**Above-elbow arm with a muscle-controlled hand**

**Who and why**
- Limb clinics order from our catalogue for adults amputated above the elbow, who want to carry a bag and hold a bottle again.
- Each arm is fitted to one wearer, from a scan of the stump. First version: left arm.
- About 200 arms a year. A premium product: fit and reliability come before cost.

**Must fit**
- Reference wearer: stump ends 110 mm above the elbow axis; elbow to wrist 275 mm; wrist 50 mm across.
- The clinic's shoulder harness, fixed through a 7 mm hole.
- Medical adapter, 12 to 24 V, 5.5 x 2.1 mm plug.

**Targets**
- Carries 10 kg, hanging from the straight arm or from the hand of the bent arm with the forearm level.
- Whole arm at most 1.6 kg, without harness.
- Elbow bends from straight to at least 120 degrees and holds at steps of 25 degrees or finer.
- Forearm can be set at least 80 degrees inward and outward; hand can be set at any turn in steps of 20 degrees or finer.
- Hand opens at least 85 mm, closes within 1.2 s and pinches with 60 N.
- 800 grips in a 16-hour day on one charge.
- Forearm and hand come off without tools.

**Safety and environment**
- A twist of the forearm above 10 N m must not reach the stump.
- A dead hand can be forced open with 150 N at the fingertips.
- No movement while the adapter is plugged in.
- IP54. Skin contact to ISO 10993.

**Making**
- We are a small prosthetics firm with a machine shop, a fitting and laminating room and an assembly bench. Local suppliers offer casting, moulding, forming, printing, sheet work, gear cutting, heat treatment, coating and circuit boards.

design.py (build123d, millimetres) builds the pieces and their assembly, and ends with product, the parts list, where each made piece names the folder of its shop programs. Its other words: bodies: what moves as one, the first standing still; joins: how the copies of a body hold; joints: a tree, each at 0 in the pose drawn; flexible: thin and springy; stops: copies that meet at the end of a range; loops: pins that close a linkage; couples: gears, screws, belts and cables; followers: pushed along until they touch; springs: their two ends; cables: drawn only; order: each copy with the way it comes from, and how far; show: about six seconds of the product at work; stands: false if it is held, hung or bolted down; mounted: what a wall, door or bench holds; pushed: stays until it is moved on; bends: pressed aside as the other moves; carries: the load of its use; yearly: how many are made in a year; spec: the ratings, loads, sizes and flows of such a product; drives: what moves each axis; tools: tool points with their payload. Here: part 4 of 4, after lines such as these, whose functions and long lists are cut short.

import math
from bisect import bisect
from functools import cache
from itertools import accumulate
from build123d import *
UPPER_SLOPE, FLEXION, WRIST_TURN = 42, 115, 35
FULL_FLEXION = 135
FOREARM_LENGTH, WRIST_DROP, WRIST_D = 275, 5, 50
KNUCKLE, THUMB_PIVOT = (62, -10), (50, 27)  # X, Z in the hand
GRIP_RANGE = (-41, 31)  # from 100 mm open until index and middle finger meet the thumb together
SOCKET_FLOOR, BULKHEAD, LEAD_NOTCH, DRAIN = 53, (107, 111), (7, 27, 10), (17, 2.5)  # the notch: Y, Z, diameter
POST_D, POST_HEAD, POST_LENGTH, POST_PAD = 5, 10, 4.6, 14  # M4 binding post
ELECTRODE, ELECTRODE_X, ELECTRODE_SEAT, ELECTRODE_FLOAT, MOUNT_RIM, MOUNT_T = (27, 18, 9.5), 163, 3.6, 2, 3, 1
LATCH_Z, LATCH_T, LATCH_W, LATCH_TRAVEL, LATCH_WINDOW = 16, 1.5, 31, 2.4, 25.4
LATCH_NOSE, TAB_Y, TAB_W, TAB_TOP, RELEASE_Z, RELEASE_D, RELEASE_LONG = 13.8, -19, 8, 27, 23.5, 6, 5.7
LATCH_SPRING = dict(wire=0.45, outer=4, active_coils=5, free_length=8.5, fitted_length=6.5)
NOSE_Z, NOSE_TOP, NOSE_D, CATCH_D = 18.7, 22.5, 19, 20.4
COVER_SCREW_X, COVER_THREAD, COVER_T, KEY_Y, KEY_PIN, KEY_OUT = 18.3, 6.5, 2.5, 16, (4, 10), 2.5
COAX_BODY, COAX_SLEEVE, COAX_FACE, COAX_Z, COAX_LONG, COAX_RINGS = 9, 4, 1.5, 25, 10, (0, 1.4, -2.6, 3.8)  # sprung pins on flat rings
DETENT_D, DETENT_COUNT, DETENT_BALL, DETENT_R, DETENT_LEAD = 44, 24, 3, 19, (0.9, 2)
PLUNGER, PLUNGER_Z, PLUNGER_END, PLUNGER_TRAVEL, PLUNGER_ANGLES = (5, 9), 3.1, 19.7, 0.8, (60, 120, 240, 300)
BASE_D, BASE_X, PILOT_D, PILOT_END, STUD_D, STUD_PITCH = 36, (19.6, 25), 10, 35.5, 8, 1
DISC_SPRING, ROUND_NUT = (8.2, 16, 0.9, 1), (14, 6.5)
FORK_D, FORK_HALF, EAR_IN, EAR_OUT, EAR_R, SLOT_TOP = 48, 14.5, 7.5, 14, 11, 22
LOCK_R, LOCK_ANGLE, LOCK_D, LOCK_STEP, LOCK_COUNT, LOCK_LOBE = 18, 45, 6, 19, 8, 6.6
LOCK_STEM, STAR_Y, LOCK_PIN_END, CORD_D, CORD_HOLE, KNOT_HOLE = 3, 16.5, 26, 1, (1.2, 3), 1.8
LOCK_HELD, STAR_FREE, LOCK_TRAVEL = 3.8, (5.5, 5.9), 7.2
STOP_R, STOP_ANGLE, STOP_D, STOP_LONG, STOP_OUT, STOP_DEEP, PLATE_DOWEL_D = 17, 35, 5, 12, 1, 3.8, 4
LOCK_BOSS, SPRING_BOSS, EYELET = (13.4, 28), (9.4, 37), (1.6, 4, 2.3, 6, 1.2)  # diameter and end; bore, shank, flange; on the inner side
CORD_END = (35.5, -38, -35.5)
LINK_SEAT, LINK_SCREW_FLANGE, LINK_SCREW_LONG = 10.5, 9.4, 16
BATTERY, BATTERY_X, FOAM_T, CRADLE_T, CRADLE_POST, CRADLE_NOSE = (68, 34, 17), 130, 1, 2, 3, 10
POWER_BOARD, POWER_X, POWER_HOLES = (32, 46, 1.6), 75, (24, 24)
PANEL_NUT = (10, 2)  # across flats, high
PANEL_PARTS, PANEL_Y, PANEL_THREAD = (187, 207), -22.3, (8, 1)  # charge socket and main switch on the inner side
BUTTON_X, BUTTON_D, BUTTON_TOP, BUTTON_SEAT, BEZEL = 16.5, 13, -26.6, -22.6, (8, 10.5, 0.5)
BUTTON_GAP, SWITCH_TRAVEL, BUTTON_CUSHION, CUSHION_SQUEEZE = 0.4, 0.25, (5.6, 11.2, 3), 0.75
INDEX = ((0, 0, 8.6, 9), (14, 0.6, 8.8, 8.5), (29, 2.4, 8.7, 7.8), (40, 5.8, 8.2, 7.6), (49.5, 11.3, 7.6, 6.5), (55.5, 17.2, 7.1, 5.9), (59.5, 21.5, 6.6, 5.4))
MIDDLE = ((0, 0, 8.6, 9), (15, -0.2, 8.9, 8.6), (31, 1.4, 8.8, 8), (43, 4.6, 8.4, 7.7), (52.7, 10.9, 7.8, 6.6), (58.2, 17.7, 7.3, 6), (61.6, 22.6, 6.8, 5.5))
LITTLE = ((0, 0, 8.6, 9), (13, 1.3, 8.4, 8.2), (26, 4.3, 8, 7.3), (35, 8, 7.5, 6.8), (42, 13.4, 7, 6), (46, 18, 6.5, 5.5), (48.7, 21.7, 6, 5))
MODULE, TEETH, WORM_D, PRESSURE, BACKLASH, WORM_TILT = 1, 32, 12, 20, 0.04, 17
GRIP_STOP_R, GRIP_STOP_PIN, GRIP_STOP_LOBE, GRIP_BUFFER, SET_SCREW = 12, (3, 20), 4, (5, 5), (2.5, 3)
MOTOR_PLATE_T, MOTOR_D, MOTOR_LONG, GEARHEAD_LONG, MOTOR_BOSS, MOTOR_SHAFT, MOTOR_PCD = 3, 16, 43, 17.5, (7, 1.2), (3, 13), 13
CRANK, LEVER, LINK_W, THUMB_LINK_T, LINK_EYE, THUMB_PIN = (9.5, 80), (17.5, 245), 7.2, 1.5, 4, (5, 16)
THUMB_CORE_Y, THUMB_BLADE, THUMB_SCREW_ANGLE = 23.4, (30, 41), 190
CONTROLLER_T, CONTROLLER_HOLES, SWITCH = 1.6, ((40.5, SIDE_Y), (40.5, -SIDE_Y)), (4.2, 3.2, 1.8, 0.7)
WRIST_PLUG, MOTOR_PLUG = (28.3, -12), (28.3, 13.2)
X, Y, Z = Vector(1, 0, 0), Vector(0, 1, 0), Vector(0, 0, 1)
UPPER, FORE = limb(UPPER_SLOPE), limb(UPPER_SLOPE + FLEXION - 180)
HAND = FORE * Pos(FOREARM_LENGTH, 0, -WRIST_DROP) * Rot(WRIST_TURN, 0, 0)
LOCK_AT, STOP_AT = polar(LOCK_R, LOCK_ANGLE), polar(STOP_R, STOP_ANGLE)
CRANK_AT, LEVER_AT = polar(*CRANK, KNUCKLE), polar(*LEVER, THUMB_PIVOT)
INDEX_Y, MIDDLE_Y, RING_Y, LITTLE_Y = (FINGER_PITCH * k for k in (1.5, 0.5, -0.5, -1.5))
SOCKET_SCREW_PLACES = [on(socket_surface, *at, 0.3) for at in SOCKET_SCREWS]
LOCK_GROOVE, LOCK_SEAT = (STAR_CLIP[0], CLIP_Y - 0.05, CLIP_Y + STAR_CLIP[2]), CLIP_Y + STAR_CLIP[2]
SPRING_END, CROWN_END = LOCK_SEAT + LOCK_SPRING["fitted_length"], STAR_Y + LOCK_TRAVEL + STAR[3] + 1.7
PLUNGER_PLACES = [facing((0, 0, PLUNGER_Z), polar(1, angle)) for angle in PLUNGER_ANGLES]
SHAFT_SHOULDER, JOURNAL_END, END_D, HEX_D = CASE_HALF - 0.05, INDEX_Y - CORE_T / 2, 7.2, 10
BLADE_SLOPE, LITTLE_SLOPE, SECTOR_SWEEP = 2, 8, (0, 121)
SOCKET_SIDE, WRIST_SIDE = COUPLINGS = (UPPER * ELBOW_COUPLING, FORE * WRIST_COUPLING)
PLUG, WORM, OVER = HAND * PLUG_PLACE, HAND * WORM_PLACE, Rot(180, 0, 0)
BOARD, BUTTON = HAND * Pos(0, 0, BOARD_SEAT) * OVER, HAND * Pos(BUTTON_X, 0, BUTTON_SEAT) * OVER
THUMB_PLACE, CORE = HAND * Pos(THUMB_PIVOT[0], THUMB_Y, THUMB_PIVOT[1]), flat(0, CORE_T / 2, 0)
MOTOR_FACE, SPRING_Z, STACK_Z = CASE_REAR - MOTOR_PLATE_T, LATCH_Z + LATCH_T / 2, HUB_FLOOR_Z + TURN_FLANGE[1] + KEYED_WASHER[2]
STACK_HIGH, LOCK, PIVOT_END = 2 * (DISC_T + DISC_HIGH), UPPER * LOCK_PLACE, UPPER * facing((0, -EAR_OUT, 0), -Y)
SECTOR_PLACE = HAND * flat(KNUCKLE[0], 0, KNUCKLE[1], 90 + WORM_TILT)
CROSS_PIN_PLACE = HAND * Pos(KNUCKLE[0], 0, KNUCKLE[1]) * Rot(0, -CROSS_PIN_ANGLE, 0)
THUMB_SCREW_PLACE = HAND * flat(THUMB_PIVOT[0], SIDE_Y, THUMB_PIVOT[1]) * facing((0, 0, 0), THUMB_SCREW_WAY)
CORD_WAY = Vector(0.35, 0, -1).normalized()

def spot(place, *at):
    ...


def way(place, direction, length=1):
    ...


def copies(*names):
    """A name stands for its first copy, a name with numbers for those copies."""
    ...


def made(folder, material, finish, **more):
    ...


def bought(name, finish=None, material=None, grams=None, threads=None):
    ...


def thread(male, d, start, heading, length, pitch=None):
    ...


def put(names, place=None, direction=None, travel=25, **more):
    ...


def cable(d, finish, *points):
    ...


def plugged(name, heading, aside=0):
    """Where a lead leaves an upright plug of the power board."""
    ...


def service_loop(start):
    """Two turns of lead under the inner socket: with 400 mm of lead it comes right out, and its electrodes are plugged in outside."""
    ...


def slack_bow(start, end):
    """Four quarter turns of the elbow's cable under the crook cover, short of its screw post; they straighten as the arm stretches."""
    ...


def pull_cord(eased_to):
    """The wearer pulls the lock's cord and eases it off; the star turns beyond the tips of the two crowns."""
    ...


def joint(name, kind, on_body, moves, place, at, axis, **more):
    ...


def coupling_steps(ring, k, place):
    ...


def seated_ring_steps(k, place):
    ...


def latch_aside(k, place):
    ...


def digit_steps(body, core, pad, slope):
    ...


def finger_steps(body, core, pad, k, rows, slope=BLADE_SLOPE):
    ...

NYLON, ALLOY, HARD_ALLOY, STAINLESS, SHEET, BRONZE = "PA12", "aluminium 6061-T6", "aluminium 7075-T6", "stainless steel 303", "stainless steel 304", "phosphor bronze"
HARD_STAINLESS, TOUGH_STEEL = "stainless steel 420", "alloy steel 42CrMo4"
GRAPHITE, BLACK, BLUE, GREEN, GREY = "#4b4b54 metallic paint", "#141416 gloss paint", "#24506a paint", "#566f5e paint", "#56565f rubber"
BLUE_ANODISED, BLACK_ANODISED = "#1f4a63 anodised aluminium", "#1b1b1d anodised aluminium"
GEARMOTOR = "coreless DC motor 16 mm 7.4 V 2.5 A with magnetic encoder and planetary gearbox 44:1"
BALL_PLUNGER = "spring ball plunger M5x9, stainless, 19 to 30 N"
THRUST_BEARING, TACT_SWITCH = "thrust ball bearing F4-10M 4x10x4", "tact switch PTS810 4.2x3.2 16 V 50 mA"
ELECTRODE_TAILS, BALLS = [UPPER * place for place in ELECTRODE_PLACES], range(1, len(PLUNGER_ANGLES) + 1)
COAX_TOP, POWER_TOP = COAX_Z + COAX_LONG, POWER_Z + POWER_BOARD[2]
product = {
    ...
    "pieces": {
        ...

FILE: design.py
        "Wrist plug": made("wrist_plug", HARD_ALLOY, BLACK_ANODISED),
        "Thumb side plate": made("thumb_side_plate", HARD_ALLOY, BLACK_ANODISED),
        "Heel side plate": made("heel_side_plate", HARD_ALLOY, BLACK_ANODISED),
        "Gear case": made("gear_case", HARD_ALLOY, BLACK_ANODISED),
        "Motor plate": made("motor_plate", HARD_ALLOY, BLACK_ANODISED),
        "Worm": made("worm", TOUGH_STEEL, "nickel"),
        "Worm sector": made("worm_sector", BRONZE, "#23211f blackened bronze"),
        "Finger shaft": made("finger_shaft", TOUGH_STEEL, "nickel"),
        "Index finger": made("index_finger", NYLON, BLACK),
        "Middle finger": made("middle_finger", NYLON, BLACK),
        "Ring finger": made("ring_finger", NYLON, BLACK),
        "Little finger": made("little_finger", NYLON, BLACK),
        "Thumb": made("thumb", NYLON, BLACK),
        "Index core": made("index_core", TOUGH_STEEL, "nickel"),
        "Finger core": made("finger_core", TOUGH_STEEL, "nickel"),
        "Little core": made("little_core", TOUGH_STEEL, "nickel"),
        "Thumb core": made("thumb_core", HARD_STAINLESS, "stainless steel"),
        "Finger pad": made("finger_pad", "rubber NBR", GREY),
        "Middle pad": made("middle_pad", "rubber NBR", GREY),
        "Little pad": made("little_pad", "rubber NBR", GREY),
        "Thumb pad": made("thumb_pad", "rubber NBR", GREY),
        "Knuckle inlay": made("knuckle_inlay", SHEET, "chrome"),
        "Thumb link": made("thumb_link", SHEET, "stainless steel"),
        "Link pin": made("link_pin", BRONZE, "bronze"),
        "Controller": made("controller", "FR4", "green plastic"),
        "Hand shell": made("hand_shell", NYLON, BLACK),
        "Back panel": made("back_panel", NYLON, BLACK),
        "Palm cover": made("palm_cover", NYLON, BLACK),
        "Button": made("button", NYLON, BLACK),
        "Button cushion": made("button_cushion", "foam", "black foam"),
        "Button bezel": made("button_bezel", SHEET, "chrome"),
        "Electrode": bought("dry myoelectric sensor 27x18x9.5 with amplifier and 3-pin plug, 7.4 V 1 mA", "grey plastic", "ABS", 5),
        "Socket valve": bought("one-way expulsion valve 8 mm for a suction socket", "grey plastic", "PC", 0.6),
        "Binding post": bought("flat-head binding post M4, stainless", "stainless steel", SHEET, 0.7, [thread(False, 4, (0, 0, POST_LENGTH), -Z, POST_LENGTH + 1.3)]),
        "Coax socket": bought("four-pole concentric rotary contact, sprung-pin half, 12 V 3 A", "black plastic", "brass C360", 1.5),
        "Coax plug": bought("four-pole concentric rotary contact, flat half, 12 V 3 A", "gold", "brass C360", 1),
        **{name: bought("disc spring DIN 2093 A16, 16x8.2x0.9", "blackened steel", "spring steel", 1) for name in ("Disc spring", "Pivot spring")},
        **{name: bought("slotted round nut M8x1 with locking patch, stainless", "stainless steel", SHEET, 5, [thread(False, STUD_D, (0, 0, 0), Z, ROUND_NUT[1], STUD_PITCH)])
           for name in ("Turntable nut", "Pivot nut")},
        "Ball plunger": bought(BALL_PLUNGER, "stainless steel", STAINLESS, 0.8, [thread(True, PLUNGER[0], (0, 0, 0), -Z, PLUNGER[1])]),
        "Plunger ball": bought(BALL_PLUNGER, "stainless steel", HARD_STAINLESS, 0.1),
        "Clutch ring": {**bought("tolerance ring 13.5x15x8 as a torque limiter, 7 N m", "stainless steel", "stainless spring steel 301", 0.7), "flexible": True},
        "Worm shim": bought("precision shim ring 12.5x14.9, 0.3 to 0.7 thick", "steel", "spring steel", 0.2),
        "Grip buffer": bought("polyurethane buffer sleeve 5x5 for a 3 mm pin, 90 Shore A", "black rubber", "TPU", 0.1),
        "Cord eyelet": bought("flanged ceramic cord eyelet 1.6x4", "white plastic", None, 0.2),
        "Charge cap": bought("rubber sealing cap for a 5.5 mm jack", "black rubber", "rubber NBR", 0.2),
        "Cord end": bought("two-part breakaway cord clip for the harness, crimped on, lets go at 20 N", "black plastic", "brass C260", 0.3),
        "Battery": bought("lithium battery pack 2S 7.4 V 2000 mAh with protection board and thermistor", "blue plastic", None, 88),
        "Main switch": bought("sealed latching push switch M8x1, 12 V 3 A, IP67", "black plastic", None, 3, [thread(True, PANEL_THREAD[0], (0, 0, 0), -Z, 8, PANEL_THREAD[1])]),
        "Panel nut": bought("panel nut M8x1", "nickel", "brass C360", 0.6, [thread(False, PANEL_THREAD[0], (0, 0, 0), Z, PANEL_NUT[1], PANEL_THREAD[1])]),
        "Gearmotor": bought(GEARMOTOR, "steel", None, 48, [thread(False, 1.6, (0, side * MOTOR_PCD / 2, 0), -Z, 4) for side in (1, -1)]),
        "Gearmotor shaft": bought(GEARMOTOR, "steel", None, 0.9),
        "Thrust bearing shaft ring": bought(THRUST_BEARING, "steel", "bearing steel 100Cr6", 1),
        "Thrust bearing housing ring": bought(THRUST_BEARING, "steel", "bearing steel 100Cr6", 0.5),
        "Tact switch": bought(TACT_SWITCH, "steel", None, 0.1),
        "Tact switch plunger": bought(TACT_SWITCH, "black plastic", None, 0.01),
        **{f"{name} bearing {ring} ring": bought(f"BEARING {size}") for name, size in (("Worm", 696), ("Knuckle", 688)) for ring in ("inner", "outer")},
        **{f"Nose bearing {ring} ring": bought("ball bearing 618/4 4x9x2.5", "steel", "bearing steel 100Cr6", grams) for ring, grams in (("inner", 0.2), ("outer", 0.5))},
        "Charge socket": bought("JACK 5.5x2.1"),
        "O-ring": bought("ORING 21x1.5"),
        **{name: bought("ISO4026 M2.5x3") for name in ("Worm set screw", "Thumb set screw")},
        "Link screw": bought("flanged button-head screw ISO 7380-2 M4x16, stainless", "stainless steel", SHEET, threads=[thread(True, 4, (0, 0, 0), -Z, LINK_SCREW_LONG)]),
        "Cross pin": bought("slotted spring pin ISO 8752 2x12, stainless", "stainless steel", HARD_STAINLESS, 0.2),
        **{name: bought(f"hardened dowel pin ISO 8734 {d}x{length} m6, stainless", "stainless steel", HARD_STAINLESS) for name, (d, length) in {
            "Key pin": KEY_PIN, "Elbow stop pin": (STOP_D, STOP_LONG), "Grip stop pin": GRIP_STOP_PIN, "Thumb pin": THUMB_PIN}.items()},
        # Screws in metal are fitted with medium thread locker
        **{name: bought(size, "stainless steel", SHEET) for size, names in {
            "DIN6799 2.3": ["Lock clip"], "ISO10642 M3x8": ["Ring screw"], "ISO7380 M4x6": ["Socket screw"], "ISO10642 M3x10": ["Plate screw"], "ISO4026 M2.5x4": ["Button stud"],
            "ISO4762 M2.5x10": ["Plug screw", "Shell screw"], "ISO4762 M2x6": ["Controller screw"], "ISO4762 M1.6x4": ["Motor screw"],
            "ISO4762 M2.5x8": ["Cover screw", "Case screw", "Motor plate screw", "Palm screw"],
            "TAPPING 2.2x9.5": ["Crook screw", "Panel screw"], "TAPPING 2.2x13": ["Housing screw", "Power board screw"],
            "ISO2338 2x6": ["Foot dowel", "Case dowel"], "ISO2338 4x12": ["Plate dowel"]}.items() for name in names},
    },
    "bodies": {
        "socket": copies("Outer socket", "Inner socket", "Socket ring"),
        "elbow latch": copies("Latch plate", "Release button", "Button stud"),
        "hub": copies("Turntable hub", "O-ring", "Friction ring", "Turntable bush"),
        "fork": copies("Fork", "Keyed washer", ("Disc spring", 1, 2, 3, 4), "Turntable nut", "Coax plug", "Pivot pin", ("Pivot spring", 1, 2), "Pivot nut",
                       "Elbow stop pin", "Lock guide", "Cord eyelet", "Cord end", "Outer elbow housing", "Inner elbow housing", ("Housing screw", 1, 2)),
        "lock": copies("Lock pin", "Lock clip", "Lock spring"),
        "star": copies("Lock star"),
        "forearm": copies("Forearm link", "Lock plate", ("Plate dowel", 1, 2), ("Plate screw", 1, 2), ("Pivot bush", 1, 2), "Forearm shell", ("Link screw", 1, 2, 3),
                          "Crook cover", ("Crook screw", 1, 2), "Battery cradle", "Foam pad", "Battery", "Power board", ("Power board screw", 1, 2, 3, 4),
                          "Switch panel", "Panel gasket", ("Panel screw", 1, 2), "Charge socket", "Charge cap", "Main switch", ("Panel nut", 1, 2),
                          "Wrist receiver", "Detent ring", ("Ring screw", 3, 4), ("Latch spring", 2), ("Latch cover", 2), ("Cover screw", 3, 4), ("Coax socket", 2)),
        "wrist latch": copies(("Latch plate", 2), ("Release button", 2), ("Button stud", 2)),
        "hand": copies("Wrist plug", ("O-ring", 2), ("Ball plunger", 1, 2, 3, 4), ("Coax plug", 2), ("Plug screw", 1, 2, 3, 4), ("Foot dowel", 1, 2), "Thumb side plate", "Heel side plate",
                       "Gear case", ("Case dowel", 1, 2, 3, 4), ("Case screw", 1, 2, 3, 4), "Worm bearing outer ring", "Worm shim", "Nose bearing outer ring",
                       "Thrust bearing housing ring", "Motor plate", "Gearmotor", ("Motor screw", 1, 2), ("Motor plate screw", 1, 2),
                       ("Knuckle bearing outer ring", 1, 2), "Thumb pin", "Thumb set screw", "Controller", ("Controller screw", 1, 2), "Tact switch", "Button cushion", "Hand shell", "Back panel",
                       ("Shell screw", 1, 2), "Palm cover", ("Palm screw", 1, 2)),
        "worm": copies("Worm", "Worm set screw", "Worm bearing inner ring", "Nose bearing inner ring", "Thrust bearing shaft ring", "Gearmotor shaft"),
        "fingers": copies("Finger shaft", "Clutch ring", "Worm sector", "Grip stop pin", ("Grip buffer", 1, 2), ("Knuckle bearing inner ring", 1, 2), "Index finger", "Middle finger", "Ring finger", "Little finger",
                          "Index core", ("Finger core", 1, 2), "Little core", ("Finger pad", 1, 2), "Middle pad", "Little pad", ("Knuckle inlay", 1, 2, 3, 4),
                          ("Cross pin", 1, 2), "Link pin"),
        "thumb link": copies("Thumb link"),
        "thumb": copies("Thumb", "Thumb pad", "Thumb core", ("Link pin", 2)),
        "button": copies("Button", "Button bezel"),
        "plunger": copies("Tact switch plunger"),
        **{f"ball {k}": copies(("Plunger ball", k)) for k in BALLS},
    },
    "joins": [[*copies(a, b), how] for how, pairs in {
        # Valve and electrode mounts are bonded airtight, with an unbroken bead of polyurethane adhesive on the inner socket's cured sealer
        "glue": [("Socket ring", "Outer socket"), ("Wrist receiver", "Forearm shell"), ("Coax socket", "Latch cover"), (("Coax socket", 2), ("Latch cover", 2)),
                 ("Coax plug", "Fork"), (("Coax plug", 2), "Wrist plug"), ("Foam pad", "Battery cradle"), ("Button bezel", "Button"),
                 ("Socket valve", "Inner socket"), ("Cord eyelet", "Inner elbow housing"), ("Panel gasket", "Switch panel"),
                 *((("Electrode mount", k), other) for k in (1, 2) for other in ("Inner socket", ("Electrode", k))),
                 ("Button cushion", "Controller"), ("Index core", "Index finger"), ("Finger core", "Middle finger"), (("Finger core", 2), "Ring finger"), ("Little core", "Little finger"),
                 ("Thumb core", "Thumb"), ("Finger pad", "Index finger"), ("Middle pad", "Middle finger"), (("Finger pad", 2), "Ring finger"),
                 ("Little pad", "Little finger"), ("Thumb pad", "Thumb"),
                 *((("Knuckle inlay", k + 1), f"{name} finger") for k, name in enumerate(("Index", "Middle", "Ring", "Little")))],
        # Pins are drawn at their nominal size and grip by m6 or by their spring; bearing rings are push fits with retaining compound
        "press": [("Key pin", "Socket ring"), ("Elbow stop pin", "Fork"), ("Pivot bush", "Forearm link"), (("Pivot bush", 2), "Lock plate"),
                  ("Plate dowel", "Forearm link"), (("Plate dowel", 2), "Forearm link"), ("Foot dowel", "Thumb side plate"), (("Foot dowel", 2), "Heel side plate"),
                  ("Turntable bush", "Turntable hub"), ("Lock guide", "Fork"), ("Detent ring", "Wrist receiver"), ("Charge cap", "Charge socket"),
                  ("Clutch ring", "Finger shaft"), ("Clutch ring", "Worm sector"), *((("Grip buffer", k), "Grip stop pin") for k in (1, 2)),
                  *((core, "Finger shaft") for core in ("Index core", "Finger core", ("Finger core", 2), "Little core")),
                  *((("Case dowel", k), "Gear case") for k in (1, 2, 3, 4)), ("Link pin", "Index core"), (("Link pin", 2), "Thumb core"),
                  ("Grip stop pin", "Worm sector"), ("Cross pin", "Finger shaft"), (("Cross pin", 2), "Finger shaft"), ("Worm bearing inner ring", "Worm"), ("Nose bearing inner ring", "Worm"),
                  ("Thrust bearing shaft ring", "Worm"), ("Nose bearing outer ring", "Gear case"),
                  ("Knuckle bearing outer ring", "Thumb side plate"), (("Knuckle bearing outer ring", 2), "Heel side plate"),
                  ("Knuckle bearing inner ring", "Finger shaft"), (("Knuckle bearing inner ring", 2), "Finger shaft")],
        "snap": [("Battery", "Battery cradle")],
        "solder": [("Tact switch", "Controller")]}.items() for a, b in pairs],
    "joints": [
        joint("elbow latch", "slide", "socket", "elbow latch", SOCKET_SIDE, (0, 0, SPRING_Z), Y, range=[0, LATCH_TRAVEL]),
        joint("quick release", "slide", "socket", "hub", SOCKET_SIDE, (0, 0, 0), -Z, range=[0, 42], comes_out=True, after={"elbow latch": LATCH_TRAVEL},
              holds_by=copies("Latch plate", "Turntable hub")),
        joint("turntable", "hinge", "hub", "fork", SOCKET_SIDE, (0, 0, 5), Z, holds_by=copies("Turntable bush", "Keyed washer")),
        joint("lock", "slide", "fork", "lock", UPPER, (LOCK_AT[0], -EAR_IN, LOCK_AT[1]), -Y, range=[0, LOCK_TRAVEL]),
        joint("alternator", "hinge", "lock", "star", LOCK, (0, 0, STAR_Y), Z),
        joint("elbow", "hinge", "fork", "forearm", UPPER, (0, 0, 0), -Y, range=[-FLEXION, FULL_FLEXION - FLEXION], after={"lock": LOCK_HELD},
              holds_by=copies("Lock pin", "Lock plate")),
        joint("wrist latch", "slide", "forearm", "wrist latch", WRIST_SIDE, (0, 0, SPRING_Z), Y, range=[0, LATCH_TRAVEL]),
        # With its latch pressed the hand also pulls out of the wrist, as the elbow does out of the socket
        joint("wrist", "hinge", "forearm", "hand", WRIST_SIDE, (0, 0, PLUNGER_Z), -Z, holds_by=copies("Plunger ball", "Detent ring")),
        *(joint(f"ball {k}", "slide", "hand", f"ball {k}", PLUG * place, (0, 0, DETENT_R), -Z, range=[0, PLUNGER_TRAVEL]) for k, place in zip(BALLS, PLUNGER_PLACES)),
        joint("fingers", "hinge", "hand", "fingers", HAND, (KNUCKLE[0], 0, KNUCKLE[1]), -Y, range=list(GRIP_RANGE)),
        joint("worm", "hinge", "hand", "worm", WORM, (0, 0, 0), Z),
        joint("thumb link", "hinge", "fingers", "thumb link", HAND, (CRANK_AT[0], JOURNAL_END - 1, CRANK_AT[1]), -Y),
        joint("thumb", "hinge", "hand", "thumb", THUMB_PLACE, (0, 0, 0), Y),
        joint("button", "slide", "hand", "button", BUTTON, (0, 0, 0), -Z, range=[0, BUTTON_GAP + SWITCH_TRAVEL], holds_by=copies("Button cushion", "Button")),
        joint("switch", "slide", "hand", "plunger", BOARD, (BUTTON_X, 0, CONTROLLER_T + SWITCH[2]), -Z, range=[0, SWITCH_TRAVEL]),
    ],
    "stops": [{"joint": name, "at": at, "between": copies(a, b)} for name, at, a, b in (
        ("elbow latch", 0, "Latch plate", "Latch cover"), ("elbow latch", LATCH_TRAVEL, "Latch plate", "Latch cover"),
        ("wrist latch", 0, ("Latch plate", 2), ("Latch cover", 2)), ("wrist latch", LATCH_TRAVEL, ("Latch plate", 2), ("Latch cover", 2)),
        ("quick release", 0, "Turntable hub", "Socket ring"),
        ("lock", 0, "Lock pin", "Lock plate"), ("lock", LOCK_TRAVEL, "Lock pin", "Inner elbow housing"),
        ("elbow", -FLEXION, "Forearm link", "Elbow stop pin"), ("elbow", FULL_FLEXION - FLEXION, "Forearm link", "Elbow stop pin"),
        ("fingers", GRIP_RANGE[0], "Grip buffer", "Gear case"), ("button", 0, "Button", "Back panel"), ("switch", SWITCH_TRAVEL, "Tact switch plunger", "Tact switch"))],
    "bends": [copies("Button cushion", "Button")],
    "followers": [{"joint": "switch", "between": copies("Tact switch plunger", "Button"), "toward": -1},
                  {"joint": "alternator", "between": copies("Lock star", "Inner elbow housing"), "pushed": True},
                  *({"joint": f"ball {k}", "between": copies(("Plunger ball", k), "Detent ring"), "toward": -1} for k in BALLS)],
    "loops": [{"between": ["thumb link", "thumb"], "at": spot(HAND, LEVER_AT[0], JOURNAL_END - 1, LEVER_AT[1]), "axis": way(HAND, Y)}],
    "couples": [{"follows": "worm", "drive": "fingers", "ratio": TEETH, "between": copies("Worm", "Worm sector")}],
    "drives": [{"joint": "fingers", "by": copies("Gearmotor", "Gearmotor shaft"), "rated": 2.7, "peak": 5.6, "speed": 68}],
    "tools": [{"on": "Middle pad-1", "at": spot(HAND, KNUCKLE[0] + 22, MIDDLE_Y, KNUCKLE[1] + 9), "payload_kg": 10}],  # where a bag's handle lies
    "springs": [
        *({"copy": f"Latch spring-{k}", "from": [fixed, spot(place, 0, LATCH_NOSE + LATCH_SPRING["fitted_length"], SPRING_Z)], "to": [moving, spot(place, 0, LATCH_NOSE, SPRING_Z)]}
          for k, place, fixed, moving in ((1, SOCKET_SIDE, "socket", "elbow latch"), (2, WRIST_SIDE, "forearm", "wrist latch"))),
        {"copy": "Lock spring-1", "from": ["fork", spot(LOCK, 0, 0, SPRING_END)], "to": ["lock", spot(LOCK, 0, 0, LOCK_SEAT)]}],
    # Rails. Pack 7.4 V (8.4 V full), 3 A peak: power board J1, 3 A resettable fuse, interlock MOSFET, main switch on J2, then J5 to the wrist and,
    #   through 330 ohms that hold a shorted electrode lead to 25 mA, J4 to the elbow. Both couplings carry the live pole on their middle contact.
    #   Charge socket, 12 to 24 V from a medical class II adapter: J3, then a step-down charger (8.4 V, 1 A) that watches the pack's thermistor.
    #   Only the adapter's own voltage enables the charger; without it the charger is shut down.
    #   A plug in the socket opens its break contact, and the interlock MOSFET cuts every rail of the arm.
    #   3.3 V, 20 mA: from the controller's regulator, for its processor, radio, buzzer and the encoder.
    # Electrodes: 7.4 V, ground and one signal each, joined at the socket's contact; elbow cable to J4; on through J5, the wrist contact and
    #   the hand cable to the controller's J1 and two of its analogue inputs. A third reads the pack, and the buzzer warns before it is empty.
    # Motor: a 1.1 A resettable fuse on the controller that opens on a lasting stall, its H-bridge (four MOSFETs, with dead time from a diode and a resistor at
    #   each gate, and a shunt for the 2.5 A limit), J2, motor lead. The encoder's two channels come back in the same lead. The worm locks, so there is no brake.
    # Button: a controller input. Stop: the main switch cuts every rail, and the clutch ring lets the fingers be opened by hand.
    # The leads of both flat contacts are threaded through their bores with bare crimps, which are then pushed into their plugs.
    "cables": [
        *(cable(1.8, "grey rubber", ("socket", place, (-ELECTRODE[0] / 2, 3, 5.6), (-1, 0.2, 0)), ("socket", UPPER, (132, 7 * side, side * 35), (-1, 0, -0.1 * side)),
                ("socket", UPPER, (sum(BULKHEAD) / 2, LEAD_NOTCH[0] * side, (LEAD_NOTCH[1] + 2.5) * side), (-1, -0.2 * side, -0.15 * side)),
                *service_loop(90 * side), ("socket", SOCKET_SIDE, (-side, 0, COAX_TOP), -Z))
          for place, side in zip(ELECTRODE_TAILS, (-1, 1))),
        cable(2.4, "black rubber", ("fork", SOCKET_SIDE, (0, 0, NOSE_TOP - COAX_SLEEVE), -Z), ("fork", UPPER, (SLOT_TOP, 0, 0), -X), ("forearm", FORE, (9.5, -0.5, 4), (0.2, 0, -1)),
              *slack_bow(Vector(23.5, -0.5, -13.6), Vector(POWER_X - 19.5, 0, POWER_TOP + 1.4)), ("forearm", FORE, (POWER_X - 15.5, 0, POWER_TOP + 1.4), X)),
        *(cable(1.3, f"{colour} rubber", ("forearm", FORE, (BATTERY_X - BATTERY[0] / 2, y - 9, 1), (-1, 0, 0.3)), ("forearm", FORE, (86, y - 5, 4), (-1, 0.8, 0)),
                plugged("pack", -Z, y)) for colour, y in (("yellow", -2.5), ("black", 0), ("red", 2.5))),
        cable(2.4, "black rubber", plugged("wrist", Z), ("forearm", FORE, (100, 0, 9), X), ("forearm", FORE, (168, 0, 7), X),
              ("forearm", FORE, (210, 3, -2), (1, 0, -0.2)), ("forearm", WRIST_SIDE, (0, 0, COAX_TOP), -Z)),
        *(cable(1.6, "red rubber", plugged(name, Z), ("forearm", FORE, (104, y, 7), X), ("forearm", FORE, (168, y, 6.5), X), ("forearm", FORE, (x - 5, 2, 3), (1, 0, -0.7)),
                ("forearm", FORE, (x, PANEL_Y + long, -WRIST_DROP), -Y)) for name, x, y, long in zip(("charge", "switch"), PANEL_PARTS, (-5, 6), (13, 16))),
        cable(2.4, "black rubber", ("hand", PLUG, (0, 0, NOSE_TOP - COAX_SLEEVE), -Z), ("hand", HAND, (-8, 2, 2), (1, 0.5, 0.3)), ("hand", HAND, (0, 6.5, 2), (1, 0.7, -0.2)), ("hand", HAND, (6, 11, -4), (1, 0.2, -1)),
              ("hand", HAND, (15, 12, -15), (1, 0, -0.6)), ("hand", BOARD, (WRIST_PLUG[0] - 3, WRIST_PLUG[1], CONTROLLER_T + 1.3), X)),
        cable(2.2, "red rubber", ("hand", WORM, (0, -MOTOR_D / 2, MOTOR_FACE - MOTOR_LONG + 8), (0.4, -1, 1)), ("hand", HAND, (13, -12.5, -13), (1, 0, -0.7)),
              ("hand", BOARD, (MOTOR_PLUG[0] - 3, MOTOR_PLUG[1], CONTROLLER_T + 1.3), X)),
        # The lock's cord is knotted in the pin, and its clip is crimped on; the harness that pulls it is left off, with its half of the clip
        cable(CORD_D, "black rubber", ("lock", LOCK, (0, 0, LOCK_PIN_END), Z), ("fork", LOCK, (0, 0, SPRING_BOSS[1]), Z),
              ("fork", UPPER, (18, -42, 4), (0.6, 0, -1)), *(("fork", UPPER, Vector(CORD_END) + CORD_WAY * along, CORD_WAY) for along in (-3, 2))),
    ],
    "order": [
        {"group": "socket coupling", "steps": [*coupling_steps("Socket ring", 1, SOCKET_SIDE), put("Key pin", SOCKET_SIDE, -Z)]},
        {"group": "liner", "steps": [put("Inner socket"), put("Socket valve", UPPER, -X), *(
            put(copies((name, k + 1)), place, Z) for k, place in enumerate(ELECTRODE_TAILS) for name in ("Electrode mount", "Electrode"))]},
        {"group": "link", "steps": [
            put("Forearm link"), put(copies(("Plate dowel", 1, 2)), FORE, -Y), put("Lock plate", FORE, -Y), put(copies(("Plate screw", 1, 2)), FORE, -Y),
            put("Pivot bush", FORE, Y), put(copies(("Pivot bush", 2)), FORE, -Y)]},
        {"group": "hub", "steps": [put("Turntable hub"), put("O-ring", SOCKET_SIDE, Z), put("Friction ring", SOCKET_SIDE, -Z), put("Turntable bush", SOCKET_SIDE, Z)]},
        {"group": "lock", "steps": [put("Lock pin"), put("Lock star", LOCK, Z), put("Lock clip", LOCK, X)]},
        {"group": "elbow module", "steps": [
            put("Fork"), put("Lock guide", LOCK, Z), put("@hub", UPPER, X, 35), put("Keyed washer", UPPER, X),
            *(put([name], UPPER, X) for name in copies(("Disc spring", 1, 2, 3, 4))), put("Turntable nut", UPPER, X), put("Coax plug", UPPER, X),
            put("@link", UPPER, -X, 70), put("Pivot pin", UPPER, Y, 45), *(put([name], PIVOT_END, Z) for name in copies(("Pivot spring", 1, 2), "Pivot nut")),
            put("Elbow stop pin", UPPER, Y), put("@lock", LOCK, Z), put("Lock spring", LOCK, Z), put("Inner elbow housing", UPPER, -Y, 40), put("Cord eyelet", LOCK, Z),
            put("Outer elbow housing", UPPER, Y, 35), put("Housing screw", UPPER, Y, 35), put(copies(("Housing screw", 2)), UPPER, -Y, 35), put("Cord end", UPPER, -Y)]},
        {"group": "wrist coupling", "steps": [*coupling_steps("Wrist receiver", 2, WRIST_SIDE), put("Detent ring", WRIST_SIDE, -Z)]},
        {"group": "battery", "steps": [put("Battery cradle"), put("Foam pad", FORE, Z), put("Battery", FORE, Z), put("Power board", FORE, Z)]},
        {"group": "switch panel", "steps": [put("Switch panel"), put(copies("Charge socket", "Main switch"), FORE, -Y), put(copies(("Panel nut", 1, 2)), FORE, Y),
                                            put("Panel gasket", FORE, Y), put("Charge cap", FORE, -Y)]},
        {"group": "forearm", "steps": [
            put("Forearm shell"), put("@wrist coupling", FORE, X, 45), *seated_ring_steps(2, WRIST_SIDE), put("@battery", FORE, -X, 180),
            put(copies(("Power board screw", 1, 2, 3, 4)), FORE, Z, 50), put("@switch panel", FORE, -Y), put(copies(("Panel screw", 1, 2)), FORE, -Y),
            put("@elbow module", FORE, -X, 130), put(copies(("Link screw", 1, 2, 3)), FORE, -Y, 40),
            {"put": copies("Crook cover"), "path": [way(FORE, Z, 3), way(FORE, (1, 0, 1), 6), way(FORE, (1, 0, 0.3), 9), way(FORE, (1, 0, 1), 60)]}, put(copies(("Crook screw", 1, 2)), FORE, Z, 50)]},
        {"group": "index", "steps": [put("Index core"), put("Thumb link", HAND, -Y), put("Link pin", HAND, -Y),
                                     put("Index finger", HAND, (1, 0, math.tan(math.radians(BLADE_SLOPE))), 50), *finger_steps("Index finger", "Index core", "Finger pad", 1, INDEX)[2:]]},
        {"group": "middle", "steps": finger_steps("Middle finger", "Finger core", "Middle pad", 2, MIDDLE)},
        {"group": "ring", "steps": finger_steps("Ring finger", ("Finger core", 2), ("Finger pad", 2), 3, INDEX)},
        {"group": "little", "steps": finger_steps("Little finger", "Little core", "Little pad", 4, LITTLE, LITTLE_SLOPE)},
        {"group": "thumb", "steps": digit_steps("Thumb", "Thumb core", "Thumb pad", THUMB_BLADE[1])},
        {"group": "sector", "steps": [put("Worm sector"), put("Grip stop pin", HAND, Y), put("Grip buffer", SECTOR_PLACE, Z), put(copies(("Grip buffer", 2)), SECTOR_PLACE, -Z)]},
        {"group": "knuckles", "steps": [put("Finger shaft"), put("Clutch ring", HAND, Y, 45), put("@sector", HAND, Y, 50), put("@middle", HAND, Y, 40), put("@ring", HAND, -Y, 40)]},
        {"group": "motor", "steps": [put(copies("Gearmotor", "Gearmotor shaft")), put("Motor plate", WORM, Z), put(copies(("Motor screw", 1, 2)), WORM, Z)]},
        {"group": "worm", "steps": [put("Worm"), put(copies("Worm bearing inner ring", "Worm bearing outer ring"), WORM, -Z),
                                    put(copies("Thrust bearing shaft ring", "Thrust bearing housing ring"), WORM, Z)]},
        {"group": "thumb side", "steps": [put("Thumb side plate"), put("Foot dowel", HAND, -X), put(copies("Knuckle bearing inner ring", "Knuckle bearing outer ring"), HAND, -Y)]},
        {"group": "heel side", "steps": [put("Heel side plate"), put(copies(("Foot dowel", 2)), HAND, -X),
                                         put(copies(("Knuckle bearing inner ring", 2), ("Knuckle bearing outer ring", 2)), HAND, Y)]},
        {"group": "controller", "steps": [put("Controller"), put(copies("Tact switch", "Tact switch plunger"), BOARD, Z), put("Button cushion", BOARD, Z)]},
        {"group": "back", "steps": [put("Back panel"), put("Button", BUTTON, -Z), put("Button bezel", BUTTON, Z)]},
        {"group": "plug", "steps": [put("Wrist plug"), put(copies(("O-ring", 2)), PLUG, Z), put(copies(("Coax plug", 2)), PLUG, Z),
                                    *(put(copies(("Ball plunger", k), ("Plunger ball", k)), PLUG * place, Z) for k, place in zip(BALLS, PLUNGER_PLACES))]},
        {"group": "hand", "steps": [
            put("Gear case"), put(copies(("Case dowel", 1, 2)), HAND, Y), put(copies(("Case dowel", 3, 4)), HAND, -Y), put("@worm", WORM, -Z, 30), put("Worm shim", WORM, -Z),
            put(copies("Nose bearing inner ring", "Nose bearing outer ring"), WORM, Z), put("@motor", WORM, -Z), put(copies(("Motor plate screw", 1, 2)), WORM, -Z, 50),
            put("Worm set screw", WORM, -X), put("@knuckles", WORM, X, 40), put("@thumb side", HAND, Y), put("@heel side", HAND, -Y),
            put(copies(("Case screw", 1, 2)), HAND, Y), put(copies(("Case screw", 3, 4)), HAND, -Y), put("@thumb", HAND, Z, 40), put("Thumb pin", HAND, -Y), put("Thumb set screw", THUMB_SCREW_PLACE, Z),
            put("@index", HAND, Y), put("@little", HAND, -Y), put(copies(("Cross pin", 1, 2)), CROSS_PIN_PLACE, -X), put(copies(("Link pin", 2)), HAND, Y),
            put("@controller", HAND, -Z), put(copies(("Controller screw", 1, 2)), HAND, -Z), put("Palm cover", WORM, Z, 70), put(copies(("Palm screw", 1, 2)), WORM, Z, 15),
            put("Hand shell", HAND, -X, 75), put("@plug", HAND, -X),
            put(copies(("Plug screw", 1, 2, 3, 4)), HAND, -X, 35), put("@back", HAND, -Z, 30), put(copies(("Shell screw", 1, 2)), HAND, -Y)]},
        put("Outer socket"), put("@socket coupling", UPPER, -X, 50), *seated_ring_steps(1, SOCKET_SIDE),
        {"put": ["@liner"], "path": [way(UPPER, (1, 0, -0.198), 32), way(UPPER, (1, 0, -0.03), 40), way(UPPER, X, 190)]},
        *(step for k, place in enumerate(SOCKET_SCREW_PLACES) for step in (
            {"put": copies(("Binding post", k + 1)), "path": [way(UPPER * place, -Z, 20), way(UPPER, X, 150)]}, put(copies(("Socket screw", k + 1)), UPPER * place, Z))),
        put("@forearm", UPPER, -X, 50, aside=latch_aside(1, SOCKET_SIDE)), put("@hand", FORE, X, 45, aside=latch_aside(2, WRIST_SIDE)),
    ],
    "show": [
        *pull_cord(LOCK_HELD + 0.4),
        {"move": {"elbow": -4 * LOCK_STEP, "fingers": GRIP_RANGE[0], "wrist": 60}, "seconds": 1.2},
        {"move": {"fingers": GRIP_RANGE[1], "turntable": 25}, "seconds": 1.2},
        {"move": {"elbow": 0, "wrist": 0, "turntable": 0, "fingers": 0}, "seconds": 1.2},
        *pull_cord(LOCK_HELD),
        {"move": {"lock": 0}, "seconds": 0.2},
    ],
    "carries": [{"on": copies(("Finger core", 1, 2)), "newtons": 98}],  # 10 kg hanging from the hand of the bent, locked arm
    "stands": False,
    "mounted": ["Inner socket-1"],
    "spec": {"grams": 1400, "volts": 7.4, "ip": 54},
}
